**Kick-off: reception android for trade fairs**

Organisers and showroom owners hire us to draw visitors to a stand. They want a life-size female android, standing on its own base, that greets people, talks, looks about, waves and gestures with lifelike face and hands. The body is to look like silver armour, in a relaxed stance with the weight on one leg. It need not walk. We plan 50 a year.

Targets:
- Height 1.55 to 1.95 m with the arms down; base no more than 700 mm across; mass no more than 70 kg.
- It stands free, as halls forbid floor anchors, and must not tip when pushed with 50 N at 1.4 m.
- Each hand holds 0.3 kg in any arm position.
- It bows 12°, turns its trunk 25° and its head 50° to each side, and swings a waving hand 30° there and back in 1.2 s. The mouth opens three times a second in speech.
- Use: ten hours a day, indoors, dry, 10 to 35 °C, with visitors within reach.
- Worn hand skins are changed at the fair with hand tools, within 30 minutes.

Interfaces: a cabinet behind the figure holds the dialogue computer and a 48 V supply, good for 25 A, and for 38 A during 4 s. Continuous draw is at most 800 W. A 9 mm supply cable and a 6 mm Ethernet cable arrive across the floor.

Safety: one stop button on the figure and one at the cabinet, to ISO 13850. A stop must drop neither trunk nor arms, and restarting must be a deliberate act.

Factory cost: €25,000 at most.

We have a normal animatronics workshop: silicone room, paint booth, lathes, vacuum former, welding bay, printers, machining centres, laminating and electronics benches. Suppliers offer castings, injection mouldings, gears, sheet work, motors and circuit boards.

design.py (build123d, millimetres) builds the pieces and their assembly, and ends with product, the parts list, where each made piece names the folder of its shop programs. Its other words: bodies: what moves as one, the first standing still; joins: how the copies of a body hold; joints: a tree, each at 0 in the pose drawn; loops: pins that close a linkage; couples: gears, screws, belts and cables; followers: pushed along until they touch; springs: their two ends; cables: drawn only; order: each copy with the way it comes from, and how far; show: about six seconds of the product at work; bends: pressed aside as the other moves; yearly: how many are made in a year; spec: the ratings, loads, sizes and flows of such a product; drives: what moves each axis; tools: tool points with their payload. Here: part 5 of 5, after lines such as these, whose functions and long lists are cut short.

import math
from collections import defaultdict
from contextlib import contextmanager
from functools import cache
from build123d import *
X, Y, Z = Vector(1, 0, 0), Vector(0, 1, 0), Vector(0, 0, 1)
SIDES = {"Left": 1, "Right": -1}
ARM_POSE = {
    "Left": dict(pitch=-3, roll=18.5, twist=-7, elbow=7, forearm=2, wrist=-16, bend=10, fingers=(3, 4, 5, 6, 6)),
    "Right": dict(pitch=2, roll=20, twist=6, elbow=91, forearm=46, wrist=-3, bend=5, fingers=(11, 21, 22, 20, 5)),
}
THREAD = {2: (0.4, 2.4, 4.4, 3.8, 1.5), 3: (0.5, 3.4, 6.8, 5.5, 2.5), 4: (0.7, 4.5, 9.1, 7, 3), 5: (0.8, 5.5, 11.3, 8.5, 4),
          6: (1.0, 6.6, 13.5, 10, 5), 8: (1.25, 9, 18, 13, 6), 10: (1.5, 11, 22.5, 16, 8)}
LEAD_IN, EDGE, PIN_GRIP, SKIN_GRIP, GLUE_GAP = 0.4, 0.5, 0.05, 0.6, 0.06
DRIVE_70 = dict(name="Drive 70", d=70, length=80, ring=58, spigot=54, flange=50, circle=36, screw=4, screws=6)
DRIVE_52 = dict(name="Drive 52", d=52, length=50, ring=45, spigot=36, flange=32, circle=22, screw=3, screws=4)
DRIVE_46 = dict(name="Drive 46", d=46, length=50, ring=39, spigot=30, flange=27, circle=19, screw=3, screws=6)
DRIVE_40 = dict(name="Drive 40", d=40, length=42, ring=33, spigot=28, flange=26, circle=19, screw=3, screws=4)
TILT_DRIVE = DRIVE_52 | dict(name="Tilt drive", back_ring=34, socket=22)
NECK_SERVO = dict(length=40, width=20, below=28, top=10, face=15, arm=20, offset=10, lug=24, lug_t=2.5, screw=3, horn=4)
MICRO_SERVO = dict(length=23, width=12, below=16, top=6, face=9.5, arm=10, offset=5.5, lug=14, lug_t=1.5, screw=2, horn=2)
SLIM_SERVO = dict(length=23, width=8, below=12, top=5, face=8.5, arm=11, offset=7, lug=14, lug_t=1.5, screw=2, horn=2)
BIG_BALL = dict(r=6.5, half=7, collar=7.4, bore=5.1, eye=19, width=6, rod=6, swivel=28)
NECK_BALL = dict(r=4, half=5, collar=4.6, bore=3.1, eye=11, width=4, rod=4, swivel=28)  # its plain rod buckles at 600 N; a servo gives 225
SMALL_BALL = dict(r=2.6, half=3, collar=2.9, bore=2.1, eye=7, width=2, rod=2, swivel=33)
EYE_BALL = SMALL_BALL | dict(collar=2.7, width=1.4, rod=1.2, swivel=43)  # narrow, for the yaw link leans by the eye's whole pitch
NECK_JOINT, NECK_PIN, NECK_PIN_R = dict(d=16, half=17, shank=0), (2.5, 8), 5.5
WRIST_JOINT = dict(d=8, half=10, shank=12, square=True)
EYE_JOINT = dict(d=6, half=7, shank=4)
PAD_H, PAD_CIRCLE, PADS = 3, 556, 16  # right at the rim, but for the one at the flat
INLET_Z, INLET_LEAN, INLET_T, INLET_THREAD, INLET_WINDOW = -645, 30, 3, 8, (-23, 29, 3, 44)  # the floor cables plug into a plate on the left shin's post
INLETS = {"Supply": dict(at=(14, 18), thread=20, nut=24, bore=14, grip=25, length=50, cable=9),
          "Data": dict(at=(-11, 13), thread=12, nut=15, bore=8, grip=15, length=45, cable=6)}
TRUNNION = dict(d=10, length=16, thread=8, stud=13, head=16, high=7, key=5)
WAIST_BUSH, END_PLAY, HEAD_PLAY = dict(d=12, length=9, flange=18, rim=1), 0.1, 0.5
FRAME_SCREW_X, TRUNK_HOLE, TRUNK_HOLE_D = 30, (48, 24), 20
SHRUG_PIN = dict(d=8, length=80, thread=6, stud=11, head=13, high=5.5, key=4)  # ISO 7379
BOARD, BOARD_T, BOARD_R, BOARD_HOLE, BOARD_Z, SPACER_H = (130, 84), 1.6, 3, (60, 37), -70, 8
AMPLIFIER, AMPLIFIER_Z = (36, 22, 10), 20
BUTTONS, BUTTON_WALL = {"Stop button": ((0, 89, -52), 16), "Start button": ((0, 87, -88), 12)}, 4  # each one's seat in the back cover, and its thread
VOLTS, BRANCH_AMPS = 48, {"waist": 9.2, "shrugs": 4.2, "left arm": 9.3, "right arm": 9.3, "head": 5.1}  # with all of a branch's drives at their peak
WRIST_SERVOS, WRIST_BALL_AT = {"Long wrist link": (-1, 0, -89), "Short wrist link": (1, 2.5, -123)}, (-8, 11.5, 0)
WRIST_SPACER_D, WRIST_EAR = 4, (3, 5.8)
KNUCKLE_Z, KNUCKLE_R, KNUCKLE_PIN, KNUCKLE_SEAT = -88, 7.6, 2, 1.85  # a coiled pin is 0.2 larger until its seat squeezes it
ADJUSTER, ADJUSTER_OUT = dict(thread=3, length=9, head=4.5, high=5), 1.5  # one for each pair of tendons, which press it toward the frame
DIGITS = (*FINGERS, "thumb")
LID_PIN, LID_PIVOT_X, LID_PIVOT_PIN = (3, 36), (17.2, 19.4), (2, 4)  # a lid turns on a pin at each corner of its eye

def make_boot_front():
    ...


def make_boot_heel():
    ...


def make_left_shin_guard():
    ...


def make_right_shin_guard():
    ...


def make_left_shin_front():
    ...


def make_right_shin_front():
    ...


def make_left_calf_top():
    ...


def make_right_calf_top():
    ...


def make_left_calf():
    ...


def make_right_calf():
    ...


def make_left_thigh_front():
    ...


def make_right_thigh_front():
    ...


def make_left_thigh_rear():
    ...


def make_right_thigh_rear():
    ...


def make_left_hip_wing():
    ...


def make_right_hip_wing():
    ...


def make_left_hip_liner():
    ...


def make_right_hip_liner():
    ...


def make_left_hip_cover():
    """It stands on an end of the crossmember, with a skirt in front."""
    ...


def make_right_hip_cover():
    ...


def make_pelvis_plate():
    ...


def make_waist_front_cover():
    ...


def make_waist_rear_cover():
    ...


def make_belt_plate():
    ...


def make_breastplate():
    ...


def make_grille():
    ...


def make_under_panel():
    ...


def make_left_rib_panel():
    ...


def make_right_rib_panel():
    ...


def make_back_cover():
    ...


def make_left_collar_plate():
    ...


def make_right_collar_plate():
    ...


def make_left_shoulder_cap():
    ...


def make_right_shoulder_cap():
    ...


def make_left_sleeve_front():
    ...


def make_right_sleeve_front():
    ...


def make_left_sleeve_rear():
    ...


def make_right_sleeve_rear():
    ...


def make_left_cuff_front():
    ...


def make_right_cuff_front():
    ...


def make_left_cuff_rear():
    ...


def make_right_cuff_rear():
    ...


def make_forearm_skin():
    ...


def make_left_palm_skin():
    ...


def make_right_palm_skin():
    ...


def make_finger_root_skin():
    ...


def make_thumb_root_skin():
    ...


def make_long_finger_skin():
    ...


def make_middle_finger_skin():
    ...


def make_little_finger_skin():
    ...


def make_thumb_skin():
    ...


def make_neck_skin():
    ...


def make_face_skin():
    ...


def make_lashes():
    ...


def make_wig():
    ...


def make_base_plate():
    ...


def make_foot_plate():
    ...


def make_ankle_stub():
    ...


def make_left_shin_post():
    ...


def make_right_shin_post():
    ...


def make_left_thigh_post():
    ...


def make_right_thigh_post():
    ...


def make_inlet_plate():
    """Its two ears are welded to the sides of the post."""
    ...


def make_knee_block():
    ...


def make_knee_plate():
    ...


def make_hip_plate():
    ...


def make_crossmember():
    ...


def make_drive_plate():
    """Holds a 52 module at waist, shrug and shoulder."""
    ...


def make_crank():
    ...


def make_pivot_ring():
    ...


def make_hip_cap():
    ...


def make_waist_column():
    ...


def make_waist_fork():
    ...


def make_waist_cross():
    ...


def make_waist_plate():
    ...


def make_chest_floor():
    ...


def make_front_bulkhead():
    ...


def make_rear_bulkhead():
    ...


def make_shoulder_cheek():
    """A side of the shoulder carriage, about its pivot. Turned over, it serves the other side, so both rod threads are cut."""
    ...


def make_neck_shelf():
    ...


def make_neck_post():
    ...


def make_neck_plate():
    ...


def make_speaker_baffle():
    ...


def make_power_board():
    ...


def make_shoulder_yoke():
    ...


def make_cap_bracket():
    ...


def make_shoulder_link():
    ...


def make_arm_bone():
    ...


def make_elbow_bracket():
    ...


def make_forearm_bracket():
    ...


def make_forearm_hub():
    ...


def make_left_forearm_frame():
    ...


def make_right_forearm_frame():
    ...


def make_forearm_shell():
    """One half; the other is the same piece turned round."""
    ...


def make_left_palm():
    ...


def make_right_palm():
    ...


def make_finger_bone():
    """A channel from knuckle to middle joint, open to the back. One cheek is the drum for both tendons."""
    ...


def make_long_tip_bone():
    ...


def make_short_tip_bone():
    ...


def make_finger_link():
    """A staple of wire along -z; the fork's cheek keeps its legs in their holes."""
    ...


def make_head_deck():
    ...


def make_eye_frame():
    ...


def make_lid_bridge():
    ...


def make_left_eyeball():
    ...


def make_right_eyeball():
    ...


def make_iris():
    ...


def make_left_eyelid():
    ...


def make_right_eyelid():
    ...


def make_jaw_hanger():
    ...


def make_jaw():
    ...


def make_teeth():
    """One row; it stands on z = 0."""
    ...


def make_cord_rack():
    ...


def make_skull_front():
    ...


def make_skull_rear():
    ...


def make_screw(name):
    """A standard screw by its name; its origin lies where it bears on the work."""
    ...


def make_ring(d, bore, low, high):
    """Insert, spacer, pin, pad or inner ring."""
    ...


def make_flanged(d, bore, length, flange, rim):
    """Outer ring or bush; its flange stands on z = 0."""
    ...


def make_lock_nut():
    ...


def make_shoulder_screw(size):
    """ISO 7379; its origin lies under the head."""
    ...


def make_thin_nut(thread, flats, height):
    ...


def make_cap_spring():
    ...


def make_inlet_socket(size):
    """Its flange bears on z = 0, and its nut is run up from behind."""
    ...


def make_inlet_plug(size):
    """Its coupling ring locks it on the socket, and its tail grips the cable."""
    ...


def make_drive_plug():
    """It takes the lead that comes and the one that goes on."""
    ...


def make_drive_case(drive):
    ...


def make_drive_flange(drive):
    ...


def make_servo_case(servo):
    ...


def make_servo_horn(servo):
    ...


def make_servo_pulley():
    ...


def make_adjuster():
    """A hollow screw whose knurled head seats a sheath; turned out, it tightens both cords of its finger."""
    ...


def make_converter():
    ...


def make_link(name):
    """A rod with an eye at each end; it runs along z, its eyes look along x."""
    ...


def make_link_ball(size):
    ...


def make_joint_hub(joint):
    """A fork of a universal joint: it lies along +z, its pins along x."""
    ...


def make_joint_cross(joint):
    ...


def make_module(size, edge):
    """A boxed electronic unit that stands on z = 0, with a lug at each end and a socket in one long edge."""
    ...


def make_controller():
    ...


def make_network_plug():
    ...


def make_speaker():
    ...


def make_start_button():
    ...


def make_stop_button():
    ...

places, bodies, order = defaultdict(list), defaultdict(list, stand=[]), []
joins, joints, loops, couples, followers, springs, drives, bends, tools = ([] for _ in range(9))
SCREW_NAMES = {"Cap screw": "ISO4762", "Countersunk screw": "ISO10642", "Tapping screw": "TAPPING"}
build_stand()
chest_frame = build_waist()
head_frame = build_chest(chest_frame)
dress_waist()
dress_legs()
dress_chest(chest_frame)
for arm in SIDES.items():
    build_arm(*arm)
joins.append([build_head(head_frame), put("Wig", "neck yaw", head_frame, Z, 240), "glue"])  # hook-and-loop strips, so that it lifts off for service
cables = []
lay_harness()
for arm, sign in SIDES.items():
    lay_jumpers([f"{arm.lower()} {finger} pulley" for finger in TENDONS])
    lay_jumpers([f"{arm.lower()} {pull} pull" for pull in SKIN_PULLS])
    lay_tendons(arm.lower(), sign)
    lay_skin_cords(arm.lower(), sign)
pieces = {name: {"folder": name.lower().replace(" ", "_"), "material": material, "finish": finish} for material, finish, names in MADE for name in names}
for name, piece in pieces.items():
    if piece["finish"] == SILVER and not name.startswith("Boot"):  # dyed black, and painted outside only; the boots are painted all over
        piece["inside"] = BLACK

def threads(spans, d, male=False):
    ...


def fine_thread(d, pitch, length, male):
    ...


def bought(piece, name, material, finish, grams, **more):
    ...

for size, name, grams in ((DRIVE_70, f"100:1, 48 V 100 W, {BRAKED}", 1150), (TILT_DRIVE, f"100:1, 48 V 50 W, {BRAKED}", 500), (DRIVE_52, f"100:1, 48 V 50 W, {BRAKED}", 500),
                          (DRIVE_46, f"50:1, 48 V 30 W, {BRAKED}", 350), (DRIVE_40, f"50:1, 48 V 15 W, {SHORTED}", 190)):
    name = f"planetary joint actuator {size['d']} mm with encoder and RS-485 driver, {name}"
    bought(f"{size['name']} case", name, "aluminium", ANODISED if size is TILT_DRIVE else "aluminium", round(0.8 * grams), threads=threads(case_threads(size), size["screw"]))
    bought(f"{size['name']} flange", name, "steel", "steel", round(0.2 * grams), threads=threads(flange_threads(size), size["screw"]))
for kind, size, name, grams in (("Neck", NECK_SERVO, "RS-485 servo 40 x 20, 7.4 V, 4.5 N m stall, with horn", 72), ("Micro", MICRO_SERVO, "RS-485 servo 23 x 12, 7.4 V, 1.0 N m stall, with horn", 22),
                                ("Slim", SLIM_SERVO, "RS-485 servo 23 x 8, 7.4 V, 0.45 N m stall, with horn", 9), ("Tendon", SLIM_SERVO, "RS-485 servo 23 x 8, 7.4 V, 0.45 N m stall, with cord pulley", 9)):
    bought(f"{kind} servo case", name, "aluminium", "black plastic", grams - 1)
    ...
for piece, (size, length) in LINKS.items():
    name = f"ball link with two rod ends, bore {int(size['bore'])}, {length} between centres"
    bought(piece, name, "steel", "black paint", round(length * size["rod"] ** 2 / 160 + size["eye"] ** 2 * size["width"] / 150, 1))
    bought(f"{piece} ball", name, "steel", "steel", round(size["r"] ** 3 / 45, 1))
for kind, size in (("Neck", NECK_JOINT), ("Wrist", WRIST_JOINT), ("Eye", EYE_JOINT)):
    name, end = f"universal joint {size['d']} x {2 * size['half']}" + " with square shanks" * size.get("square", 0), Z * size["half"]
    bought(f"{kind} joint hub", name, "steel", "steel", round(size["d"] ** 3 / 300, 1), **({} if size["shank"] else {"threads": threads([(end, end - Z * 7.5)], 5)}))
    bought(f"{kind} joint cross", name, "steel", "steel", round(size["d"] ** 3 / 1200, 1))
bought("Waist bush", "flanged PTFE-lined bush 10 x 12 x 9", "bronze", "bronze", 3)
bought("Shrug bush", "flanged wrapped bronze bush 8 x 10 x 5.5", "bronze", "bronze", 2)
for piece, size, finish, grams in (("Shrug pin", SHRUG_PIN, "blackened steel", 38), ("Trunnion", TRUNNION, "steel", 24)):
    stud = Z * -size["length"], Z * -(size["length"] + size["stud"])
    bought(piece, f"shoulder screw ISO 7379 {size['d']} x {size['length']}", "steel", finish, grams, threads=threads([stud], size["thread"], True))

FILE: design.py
bought("Knuckle pin", "coiled spring pin ISO 8750 2 x 10", "spring steel", "steel", 0.2)
bought("Tendon adjuster", "hollow cable adjuster M3 x 9, knurled", "brass", "brass", 1,
       threads=fine_thread(ADJUSTER["thread"], -THREAD[ADJUSTER["thread"]][0], -ADJUSTER["length"], True))
SPACER_HALF = WRIST_BALL_AT[1] - SMALL_BALL["half"]
bought("Wrist spacer", "round spacer 4 x 17, tapped M2 through", "steel", "steel", 1.3, threads=threads([(Z * -SPACER_HALF, Z * SPACER_HALF)], 2))
bought("Cap pin", "centre-grooved pin ISO 8742 4 x 28", "steel", "steel", 2.7)
bought("Lid pin", "centre-grooved pin ISO 8742 3 x 36", "steel", "steel", 2)
bought("Jaw pin", "half-grooved pin ISO 8741 4 x 16", "steel", "steel", 1.5)
bought("Lid pivot pin", "coiled spring pin ISO 8750 2 x 4", "spring steel", "steel", 0.1)
bought("Neck pin", "coiled spring pin ISO 8750 2.5 x 8", "spring steel", "steel", 0.2)
# 26 N mm on the lowered cap, three times what its weight lifts it with overhead, and 43 at the most
bought("Cap spring", "torsion spring, wire 0.7, 7 coils of 5.6, legs 12, wound 75 degrees when fitted", "spring steel", "steel", 0.5, flexible=True)
bought("Cable sleeve", "flanged rubber cable sleeve for a 20 hole", "rubber", "black rubber", 1)
bought("Board spacer", "nylon spacer 6 x 3.2 x 8", "PA6", "white plastic", 0.2)
bought("Controller", "motion controller 48 V 8 W with Ethernet, RS-485, audio, two sense inputs and a watchdog contact", "aluminium", "#2c2f33 paint", 110)
bought("Servo converter", "DC converter 48 V to 7.4 V 10 A, with two current-limited outputs", "aluminium", "aluminium", 20)
bought("Amplifier", "class D amplifier 48 V 2 x 5 W", "aluminium", "#2c2f33 paint", 15)
bought("Speaker", "loudspeaker 42 mm, 8 ohm 5 W", "steel", "#9a9ca0 paint", 45)
PANEL_NUT_GRAMS = {12: 1.6, 16: 3.5, 20: 4.5}
for button, name, finish, grams in (("Stop button", "emergency stop button 16 mm, latching, three positive-break contacts 60 V 5 A", "#c0281e plastic", 24),
                                    ("Start button", "push button 12 mm with lamp, one make contact 60 V 5 A", "chrome", 8)):
    thread = BUTTONS[button][1]
    bought(button, name, "PA6", finish, grams, threads=fine_thread(thread, 1, -12, True))
    bought(f"{button} nut", f"panel nut M{thread} x 1", "brass", "chrome", PANEL_NUT_GRAMS[thread], threads=fine_thread(thread, 1, 3, False))
for inlet, name, grams in (("Supply", "keyed round connector 20 mm, 2 poles, 60 V 40 A", 30), ("Data", "M12 D-coded Ethernet connector", 14)):
    thread = INLETS[inlet]["thread"]
    bought(f"{inlet} socket", f"{name}, panel socket with lead", "brass", "chrome", grams, threads=fine_thread(thread, 1, -INLET_THREAD, True))
    bought(f"{inlet} socket nut", f"panel nut M{thread} x 1", "brass", "chrome", PANEL_NUT_GRAMS[thread], threads=fine_thread(thread, 1, 3, False))
    bought(f"{inlet} plug", f"{name}, cable plug with strain relief", "PA6", "black plastic", grams)
bought("Network plug", "RJ45 plug with boot", "PA6", "black plastic", 3)
bought("Drive plug", "keyed loop-through plug with latch, 2 poles 60 V 15 A and 2 for RS-485", "PA6", "black plastic", 2)
bought("Wig", "wig, black bob with fringe", "fabric", "#0e0c0e rubber", 170)
bought("Lashes", "false eyelashes", "fabric", "#0e0c0e rubber", 0.1)
for piece, name in {"Rubber foot": "FOOT 20x3", "Lock nut M6": "ISO7040 M6", "Jam nut M6": "ISO4035 M6",
                    "Insert M2x3": "INSERT M2x3", "Insert M3x6": "INSERT M3x6", "Insert M4x8": "INSERT M4x8"}.items():
    pieces[piece] = {"bought": name}
for piece in places:
    kind, _, size = piece.rpartition(" ")
    if kind in SCREW_NAMES:
        pieces[piece] = {"bought": f"{SCREW_NAMES[kind]} {size}"}


def copies(piece, shape):
    return [place * shape for place in places[piece]]


if __name__ == "__main__":
    assembly = Compound(children=[
        *copies("Base plate", make_base_plate()),  # Base plate
        *copies("Rubber foot", make_ring(20, 0, -PAD_H, 0)),  # Rubber foot
        *copies("Foot plate", make_foot_plate()),  # Foot plate
        *copies("Ankle stub", make_ankle_stub()),  # Ankle stub
        *copies("Left shin post", make_left_shin_post()),  # Left shin post
        *copies("Inlet plate", make_inlet_plate()),  # Inlet plate
        *copies("Countersunk screw M10x25", make_screw("ISO10642 M10x25")),  # Countersunk screw M10x25
        *copies("Knee block", make_knee_block()),  # Knee block
        *copies("Left thigh post", make_left_thigh_post()),  # Left thigh post
        *copies("Hip plate", make_hip_plate()),  # Hip plate
        *copies("Knee plate", make_knee_plate()),  # Knee plate
        *copies("Cap screw M6x45", make_screw("ISO4762 M6x45")),  # Cap screw M6x45
        *copies("Lock nut M6", make_lock_nut()),  # Lock nut M6
        *copies("Right shin post", make_right_shin_post()),  # Right shin post
        *copies("Right thigh post", make_right_thigh_post()),  # Right thigh post
        *copies("Supply socket", make_inlet_socket(INLETS["Supply"])),  # Supply socket
        *copies("Supply socket nut", make_thin_nut(INLETS["Supply"]["thread"], INLETS["Supply"]["nut"], 3)),  # Supply socket nut
        *copies("Data socket", make_inlet_socket(INLETS["Data"])),  # Data socket
        *copies("Data socket nut", make_thin_nut(INLETS["Data"]["thread"], INLETS["Data"]["nut"], 3)),  # Data socket nut
        *copies("Crossmember", make_crossmember()),  # Crossmember
        *copies("Cable sleeve", make_flanged(TRUNK_HOLE_D + SKIN_GRIP, 17.6, 7, 24, 1)),  # Cable sleeve
        *copies("Drive plate", make_drive_plate()),  # Drive plate
        *copies("Tilt drive case", make_drive_case(TILT_DRIVE)),  # Tilt drive case
        *copies("Tilt drive flange", make_drive_flange(TILT_DRIVE)),  # Tilt drive flange
        *copies("Drive plug", make_drive_plug()),  # Drive plug
        *copies("Countersunk screw M3x10", make_screw("ISO10642 M3x10")),  # Countersunk screw M3x10
        *copies("Crank", make_crank()),  # Crank
        *copies("Countersunk screw M3x12", make_screw("ISO10642 M3x12")),  # Countersunk screw M3x12
        *copies("Countersunk screw M4x16", make_screw("ISO10642 M4x16")),  # Countersunk screw M4x16
        *copies("Waist column", make_waist_column()),  # Waist column
        *copies("Countersunk screw M5x20", make_screw("ISO10642 M5x20")),  # Countersunk screw M5x20
        *copies("Cap screw M8x20", make_screw("ISO4762 M8x20")),  # Cap screw M8x20
        *copies("Waist fork", make_waist_fork()),  # Waist fork
        *copies("Waist bush", make_flanged(WAIST_BUSH["d"] + 0.03, TRUNNION["d"] + 0.02, WAIST_BUSH["length"], WAIST_BUSH["flange"], WAIST_BUSH["rim"])),  # Waist bush
        *copies("Waist cross", make_waist_cross()),  # Waist cross
        *copies("Trunnion", make_shoulder_screw(TRUNNION)),  # Trunnion
        *copies("Waist plate", make_waist_plate()),  # Waist plate
        *copies("Drive 70 case", make_drive_case(DRIVE_70)),  # Drive 70 case
        *copies("Drive 70 flange", make_drive_flange(DRIVE_70)),  # Drive 70 flange
        *copies("Cap screw M4x14", make_screw("ISO4762 M4x14")),  # Cap screw M4x14
        *copies("Pivot ring", make_pivot_ring()),  # Pivot ring
        *copies("Waist rod", make_link("Waist rod")),  # Waist rod
        *copies("Waist rod ball", make_link_ball(BIG_BALL)),  # Waist rod ball
        *copies("Cap screw M5x20", make_screw("ISO4762 M5x20")),  # Cap screw M5x20
        *copies("Rear bulkhead", make_rear_bulkhead()),  # Rear bulkhead
        *copies("Neck servo case", make_servo_case(NECK_SERVO)),  # Neck servo case
        *copies("Neck servo horn", make_servo_horn(NECK_SERVO)),  # Neck servo horn
        *copies("Cap screw M3x8", make_screw("ISO4762 M3x8")),  # Cap screw M3x8
        *copies("Neck rod", make_link("Neck rod")),  # Neck rod
        *copies("Neck rod ball", make_link_ball(NECK_BALL)),  # Neck rod ball
        *copies("Cap screw M3x14", make_screw("ISO4762 M3x14")),  # Cap screw M3x14
        *copies("Servo converter", make_converter()),  # Servo converter
        *copies("Amplifier", make_module(AMPLIFIER, 1)),  # Amplifier
        *copies("Chest floor", make_chest_floor()),  # Chest floor
        *copies("Front bulkhead", make_front_bulkhead()),  # Front bulkhead
        *copies("Controller", make_controller()),  # Controller
        *copies("Countersunk screw M4x12", make_screw("ISO10642 M4x12")),  # Countersunk screw M4x12
        *copies("Drive 52 case", make_drive_case(DRIVE_52)),  # Drive 52 case
        *copies("Drive 52 flange", make_drive_flange(DRIVE_52)),  # Drive 52 flange
        *copies("Network plug", make_network_plug()),  # Network plug
        *copies("Board spacer", make_ring(6, 3.2, 0, SPACER_H)),  # Board spacer
        *copies("Power board", make_power_board()),  # Power board
        *copies("Shoulder cheek", make_shoulder_cheek()),  # Shoulder cheek
        *copies("Shrug bush", make_flanged(10.03, 8.02, 5.5, 15, 1)),  # Shrug bush
        *copies("Shrug pin", make_shoulder_screw(SHRUG_PIN)),  # Shrug pin
        *copies("Jam nut M6", make_thin_nut(6, 10, 3)),  # Jam nut M6
        *copies("Shrug rod", make_link("Shrug rod")),  # Shrug rod
        *copies("Shrug rod ball", make_link_ball(BIG_BALL)),  # Shrug rod ball
        *copies("Neck joint hub", make_joint_hub(NECK_JOINT)),  # Neck joint hub
        *copies("Neck joint cross", make_joint_cross(NECK_JOINT)),  # Neck joint cross
        *copies("Neck pin", make_ring(NECK_PIN[0], 0, 0, NECK_PIN[1])),  # Neck pin
        *copies("Neck plate", make_neck_plate()),  # Neck plate
        *copies("Countersunk screw M5x14", make_screw("ISO10642 M5x14")),  # Countersunk screw M5x14
        *copies("Drive 40 case", make_drive_case(DRIVE_40)),  # Drive 40 case
        *copies("Drive 40 flange", make_drive_flange(DRIVE_40)),  # Drive 40 flange
        *copies("Neck post", make_neck_post()),  # Neck post
        *copies("Neck shelf", make_neck_shelf()),  # Neck shelf
        *copies("Cap screw M5x80", make_screw("ISO4762 M5x80")),  # Cap screw M5x80
        *copies("Cap screw M3x16", make_screw("ISO4762 M3x16")),  # Cap screw M3x16
        *copies("Left hip cover", make_left_hip_cover()),  # Left hip cover
        *copies("Cap screw M4x12", make_screw("ISO4762 M4x12")),  # Cap screw M4x12
        *copies("Right hip cover", make_right_hip_cover()),  # Right hip cover
        *copies("Waist front cover", make_waist_front_cover()),  # Waist front cover
        *copies("Insert M4x8", make_ring(5, 4, -8, 0)),  # Insert M4x8
        *copies("Waist rear cover", make_waist_rear_cover()),  # Waist rear cover
        *copies("Cap screw M4x55", make_screw("ISO4762 M4x55")),  # Cap screw M4x55
        *copies("Pelvis plate", make_pelvis_plate()),  # Pelvis plate
        *copies("Hip cap", make_hip_cap()),  # Hip cap
        *copies("Belt plate", make_belt_plate()),  # Belt plate
        *copies("Cap screw M3x12", make_screw("ISO4762 M3x12")),  # Cap screw M3x12
        *copies("Boot front", make_boot_front()),  # Boot front
        *copies("Boot heel", make_boot_heel()),  # Boot heel
        *copies("Cap screw M4x45", make_screw("ISO4762 M4x45")),  # Cap screw M4x45
        *copies("Left shin front", make_left_shin_front()),  # Left shin front
        *copies("Left calf", make_left_calf()),  # Left calf
        *copies("Left shin guard", make_left_shin_guard()),  # Left shin guard
        *copies("Left calf top", make_left_calf_top()),  # Left calf top
        *copies("Left hip liner", make_left_hip_liner()),  # Left hip liner
        *copies("Left hip wing", make_left_hip_wing()),  # Left hip wing
        *copies("Left thigh front", make_left_thigh_front()),  # Left thigh front
        *copies("Left thigh rear", make_left_thigh_rear()),  # Left thigh rear
        *copies("Right shin front", make_right_shin_front()),  # Right shin front
        *copies("Right calf", make_right_calf()),  # Right calf
        *copies("Right shin guard", make_right_shin_guard()),  # Right shin guard
        *copies("Right calf top", make_right_calf_top()),  # Right calf top
        *copies("Right hip liner", make_right_hip_liner()),  # Right hip liner
        *copies("Right hip wing", make_right_hip_wing()),  # Right hip wing
        *copies("Right thigh front", make_right_thigh_front()),  # Right thigh front
        *copies("Right thigh rear", make_right_thigh_rear()),  # Right thigh rear
        *copies("Supply plug", make_inlet_plug(INLETS["Supply"])),  # Supply plug
        *copies("Data plug", make_inlet_plug(INLETS["Data"])),  # Data plug
        *copies("Speaker baffle", make_speaker_baffle()),  # Speaker baffle
        *copies("Speaker", make_speaker()),  # Speaker
        *copies("Tapping screw 2.2x6.5", make_screw("TAPPING 2.2x6.5")),  # Tapping screw 2.2x6.5
        *copies("Under panel", make_under_panel()),  # Under panel
        *copies("Insert M3x6", make_ring(4, 3, -6, 0)),  # Insert M3x6
        *copies("Neck skin", make_neck_skin()),  # Neck skin
        *copies("Left collar plate", make_left_collar_plate()),  # Left collar plate
        *copies("Cap screw M3x10", make_screw("ISO4762 M3x10")),  # Cap screw M3x10
        *copies("Left rib panel", make_left_rib_panel()),  # Left rib panel
        *copies("Right collar plate", make_right_collar_plate()),  # Right collar plate
        *copies("Right rib panel", make_right_rib_panel()),  # Right rib panel
        *copies("Breastplate", make_breastplate()),  # Breastplate
        *copies("Grille", make_grille()),  # Grille
        *copies("Back cover", make_back_cover()),  # Back cover
        *copies("Stop button", make_stop_button()),  # Stop button
        *copies("Stop button nut", make_ring(21, BUTTONS["Stop button"][1], 0, 3)),  # Stop button nut
        *copies("Start button", make_start_button()),  # Start button
        *copies("Start button nut", make_thin_nut(BUTTONS["Start button"][1], 14, 3)),  # Start button nut
        *copies("Cap screw M4x10", make_screw("ISO4762 M4x10")),  # Cap screw M4x10
        *copies("Shoulder yoke", make_shoulder_yoke()),  # Shoulder yoke
        *copies("Arm bone", make_arm_bone()),  # Arm bone
        *copies("Drive 46 case", make_drive_case(DRIVE_46)),  # Drive 46 case
        *copies("Drive 46 flange", make_drive_flange(DRIVE_46)),  # Drive 46 flange
        *copies("Shoulder link", make_shoulder_link()),  # Shoulder link
        *copies("Elbow bracket", make_elbow_bracket()),  # Elbow bracket
        *copies("Forearm bracket", make_forearm_bracket()),  # Forearm bracket
        *copies("Forearm hub", make_forearm_hub()),  # Forearm hub
        *copies("Left forearm frame", make_left_forearm_frame()),  # Left forearm frame
        *copies("Tendon servo case", make_servo_case(SLIM_SERVO)),  # Tendon servo case
        *copies("Tendon servo pulley", make_servo_pulley()),  # Tendon servo pulley
        *copies("Micro servo case", make_servo_case(MICRO_SERVO)),  # Micro servo case
        *copies("Micro servo horn", make_servo_horn(MICRO_SERVO)),  # Micro servo horn
        *copies("Tendon adjuster", make_adjuster()),  # Tendon adjuster
        *copies("Wrist joint hub", make_joint_hub(WRIST_JOINT)),  # Wrist joint hub
        *copies("Wrist joint cross", make_joint_cross(WRIST_JOINT)),  # Wrist joint cross
        *copies("Left palm", make_left_palm()),  # Left palm
        *copies("Wrist spacer", make_ring(WRIST_SPACER_D, 2, -SPACER_HALF, SPACER_HALF)),  # Wrist spacer
        *copies("Finger link", make_finger_link()),  # Finger link
        *copies("Long tip bone", make_long_tip_bone()),  # Long tip bone
        *copies("Finger bone", make_finger_bone()),  # Finger bone
        *copies("Knuckle pin", make_ring(KNUCKLE_PIN, 0, 0, 10)),  # Knuckle pin
        *copies("Short tip bone", make_short_tip_bone()),  # Short tip bone
        *copies("Long wrist link", make_link("Long wrist link")),  # Long wrist link
        *copies("Long wrist link ball", make_link_ball(SMALL_BALL)),  # Long wrist link ball
        *copies("Cap screw M2x8", make_screw("ISO4762 M2x8")),  # Cap screw M2x8
        *copies("Cap screw M2x10", make_screw("ISO4762 M2x10")),  # Cap screw M2x10
        *copies("Short wrist link", make_link("Short wrist link")),  # Short wrist link
        *copies("Short wrist link ball", make_link_ball(SMALL_BALL)),  # Short wrist link ball
        *copies("Forearm shell", make_forearm_shell()),  # Forearm shell
        *copies("Forearm skin", make_forearm_skin()),  # Forearm skin
        *copies("Left palm skin", make_left_palm_skin()),  # Left palm skin
        *copies("Finger root skin", make_finger_root_skin()),  # Finger root skin
        *copies("Long finger skin", make_long_finger_skin()),  # Long finger skin
        *copies("Middle finger skin", make_middle_finger_skin()),  # Middle finger skin
        *copies("Little finger skin", make_little_finger_skin()),  # Little finger skin
        *copies("Thumb root skin", make_thumb_root_skin()),  # Thumb root skin
        *copies("Thumb skin", make_thumb_skin()),  # Thumb skin
        *copies("Left cuff rear", make_left_cuff_rear()),  # Left cuff rear
        *copies("Left cuff front", make_left_cuff_front()),  # Left cuff front
        *copies("Tapping screw 2.2x9.5", make_screw("TAPPING 2.2x9.5")),  # Tapping screw 2.2x9.5
        *copies("Left sleeve rear", make_left_sleeve_rear()),  # Left sleeve rear
        *copies("Left sleeve front", make_left_sleeve_front()),  # Left sleeve front
        *copies("Cap bracket", make_cap_bracket()),  # Cap bracket
        *copies("Cap spring", make_cap_spring()),  # Cap spring
        *copies("Left shoulder cap", make_left_shoulder_cap()),  # Left shoulder cap
        *copies("Cap pin", make_ring(4, 0, 0, 28)),  # Cap pin
        *copies("Right forearm frame", make_right_forearm_frame()),  # Right forearm frame
        *copies("Right palm", make_right_palm()),  # Right palm
        *copies("Right palm skin", make_right_palm_skin()),  # Right palm skin
        *copies("Right cuff rear", make_right_cuff_rear()),  # Right cuff rear
        *copies("Right cuff front", make_right_cuff_front()),  # Right cuff front
        *copies("Right sleeve rear", make_right_sleeve_rear()),  # Right sleeve rear
        *copies("Right sleeve front", make_right_sleeve_front()),  # Right sleeve front
        *copies("Right shoulder cap", make_right_shoulder_cap()),  # Right shoulder cap
        *copies("Head deck", make_head_deck()),  # Head deck
        *copies("Jaw hanger", make_jaw_hanger()),  # Jaw hanger
        *copies("Cord rack", make_cord_rack()),  # Cord rack
        *copies("Jaw", make_jaw()),  # Jaw
        *copies("Teeth", make_teeth()),  # Teeth
        *copies("Cap screw M2x6", make_screw("ISO4762 M2x6")),  # Cap screw M2x6
        *copies("Jaw pin", make_ring(4, 0, 0, 16)),  # Jaw pin
        *copies("Eye frame", make_eye_frame()),  # Eye frame
        *copies("Eye joint hub", make_joint_hub(EYE_JOINT)),  # Eye joint hub
        *copies("Eye joint cross", make_joint_cross(EYE_JOINT)),  # Eye joint cross
        *copies("Left eyeball", make_left_eyeball()),  # Left eyeball
        *copies("Iris", make_iris()),  # Iris
        *copies("Slim servo case", make_servo_case(SLIM_SERVO)),  # Slim servo case
        *copies("Slim servo horn", make_servo_horn(SLIM_SERVO)),  # Slim servo horn
        *copies("Insert M2x3", make_ring(3, 2, -3, 0)),  # Insert M2x3
        *copies("Eye link", make_link("Eye link")),  # Eye link
        *copies("Eye link ball", make_link_ball(EYE_BALL)),  # Eye link ball
        *copies("Right eyeball", make_right_eyeball()),  # Right eyeball
        *copies("Lid bridge", make_lid_bridge()),  # Lid bridge
        *copies("Lid pin", make_ring(LID_PIN[0], 0, 0, LID_PIN[1])),  # Lid pin
        *copies("Left eyelid", make_left_eyelid()),  # Left eyelid
        *copies("Right eyelid", make_right_eyelid()),  # Right eyelid
        *copies("Lid pivot pin", make_ring(LID_PIVOT_PIN[0], 0, 0, LID_PIVOT_PIN[1])),  # Lid pivot pin
        *copies("Lid link", make_link("Lid link")),  # Lid link
        *copies("Lid link ball", make_link_ball(EYE_BALL)),  # Lid link ball
        *copies("Skull front", make_skull_front()),  # Skull front
        *copies("Skull rear", make_skull_rear()),  # Skull rear
        *copies("Face skin", make_face_skin()),  # Face skin
        *copies("Lashes", make_lashes()),  # Lashes
        *copies("Wig", make_wig()),  # Wig
    ])


def fingers(side, curl):
    return {f"{side.lower()} {finger}": curl - now for finger, now in zip(DIGITS, ARM_POSE[side]["fingers"])}


def arm_to(side, shrug, pitch, roll, twist, elbow, forearm, wrist, bend):
    pose = ARM_POSE[side]
    moves = {"shrug": shrug, "shoulder pitch": pitch - pose["pitch"], "shoulder roll": roll - pose["roll"], "arm twist": twist - pose["twist"], "elbow": elbow - pose["elbow"],
             "forearm twist": forearm - pose["forearm"], "wrist flexion": wrist - pose["wrist"], "wrist bend": bend - pose["bend"]}
    return {f"{side.lower()} {joint}": angle for joint, angle in moves.items()}


def face(gaze=0, look=0, blink=0, smile=0, brows=0, jaw=0):
    moves = {"eye yaw": gaze, "eye pitch": look, "eyelid": blink, "mouth corner pull": smile, "cheek pull": smile, "lip pull": 10 * jaw, "brow pull": brows}
    return {"jaw": jaw, **{f"{side.lower()} {joint}": angle for side in SIDES for joint, angle in moves.items()}}


def torso(waist, neck):
    return {f"{part} {axis}": angle for part, angles in (("waist", waist), ("neck", neck)) for axis, angle in zip(("pitch", "roll", "yaw"), angles)}


GREETING = [
    (1.4, torso((-3, 2, 12), (-5, -7, 18)) | face(15, -8, 0, 140, 120) | arm_to("Right", 4, 55, 40, -25, 105, 70, -15, 0) | fingers("Right", 2) | arm_to("Left", 0, 8, 24, 0, 45, 10, 0, 5)),
    (0.6, arm_to("Right", 4, 55, 40, 12, 105, 70, -15, 18) | face(8, 0, 42, 140, 120, 7)),
    (0.6, arm_to("Right", 4, 55, 40, -25, 105, 70, -15, -6) | face(0, 0, 0, 140, 0)),
    (1.5, torso((10, 5, -24), (8, -10, -28)) | face(-18, 10, 10, 60, 0, 7) | arm_to("Right", 0, 12, 22, 20, 85, 10, 12, 0) | fingers("Right", 50)
     | arm_to("Left", 4, 42, 45, 35, 75, -70, -20, 12) | fingers("Left", 4)),
    (0.6, fingers("Left", 45) | arm_to("Left", 4, 42, 45, 20, 100, -70, 20, 0) | face(0, 0, 42, 140, 120)),
]
show = [{"move": move, "seconds": seconds} for seconds, move in GREETING]
show.append({"move": {joint: 0 for _, move in GREETING for joint in move}, "seconds": 1.4})

product = {
    "name": "Female exhibition android",
    "yearly": 50,
    "pieces": pieces,
    "bodies": dict(bodies),
    "joins": joins,
    "joints": joints,
    "loops": loops,
    "couples": couples,
    "followers": followers,
    "springs": springs,
    "bends": bends,
    "drives": drives,
    "tools": tools,
    # Supply: 48 V 25 A, and 38 A for 4 s, from a fused mains unit in a cabinet outside. The 9 mm floor cable (2 x 2.5 mm2) plugs into the left shin,
    #   and the socket's lead runs on to the power board (XT60, soldered on once the lead is drawn in; 30 A fuse; surge diode).
    #   Logic rail, 48 V, 3 A fuse, always on: controller and amplifier.
    #   Drive rail, 48 V, 37 A with every drive at its peak, behind two 40 A relays in series: 16 joint modules and five servo converters.
    #   Servo rails, 7.4 V 10 A from each converter, which limits each of its two leads to 5 A: 31 servos, at 4.5 A (neck), 1.5 A or 0.6 A in stall.
    # Stop: each relay's coil is fed from the drive rail, through its own contact of the stop button and the controller's watchdog contact.
    #   Stop, a hung controller or a lost supply drops both, and they stay off until the start button has charged the rail again.
    #   The controller reads both sides of the second relay and won't start on a welded one. The cabinet has a second stop button, at the operator's hand.
    #   The spring brakes of waist, shrugs, shoulders, arm twists and elbows then close; forearms and neck yaw carry no weight and stop on shorted windings.
    # Each joint module has its driver, its absolute encoder and, but for the 40 mm ones, its brake inside, and one plug for 48 V and RS-485.
    #   The drivers trip on a current above what the move needs, so a waist or an arm that meets a hand stops.
    # Each servo has its driver and potentiometer inside, and a flat lead for 7.4 V and RS-485; the bus passes through the converters.
    # Each branch has a 10 A fuse, and a lead of 2 x 1 mm2 (head 0.75, hand 0.5) and a twisted pair:
    #   board waist, 9.2 A: waist yaw, left and right waist tilt;  board shrugs, 4.2 A: right and left shrug
    #   board arm, twice 9.3 A: shoulder pitch and roll, arm twist, elbow, forearm twist, and the hand converter for five finger and two wrist servos
    #   board head, 5.1 A: the neck converter for two neck servos, neck yaw, the eye converter for eyes, lids and jaw, the skin converter for eight pulls
    #   board controller: logic rail, bus, audio, watchdog and sense lines; the 6 mm floor cable brings it Ethernet from the dialogue computer
    #   board amplifier: logic rail and audio, and on to both speakers;  board stop: stop button, then start button
    "cables": cables,
    "order": order,
    "show": show,
    "spec": {"grams": 59000, "volts": VOLTS, "watts": 800},
}
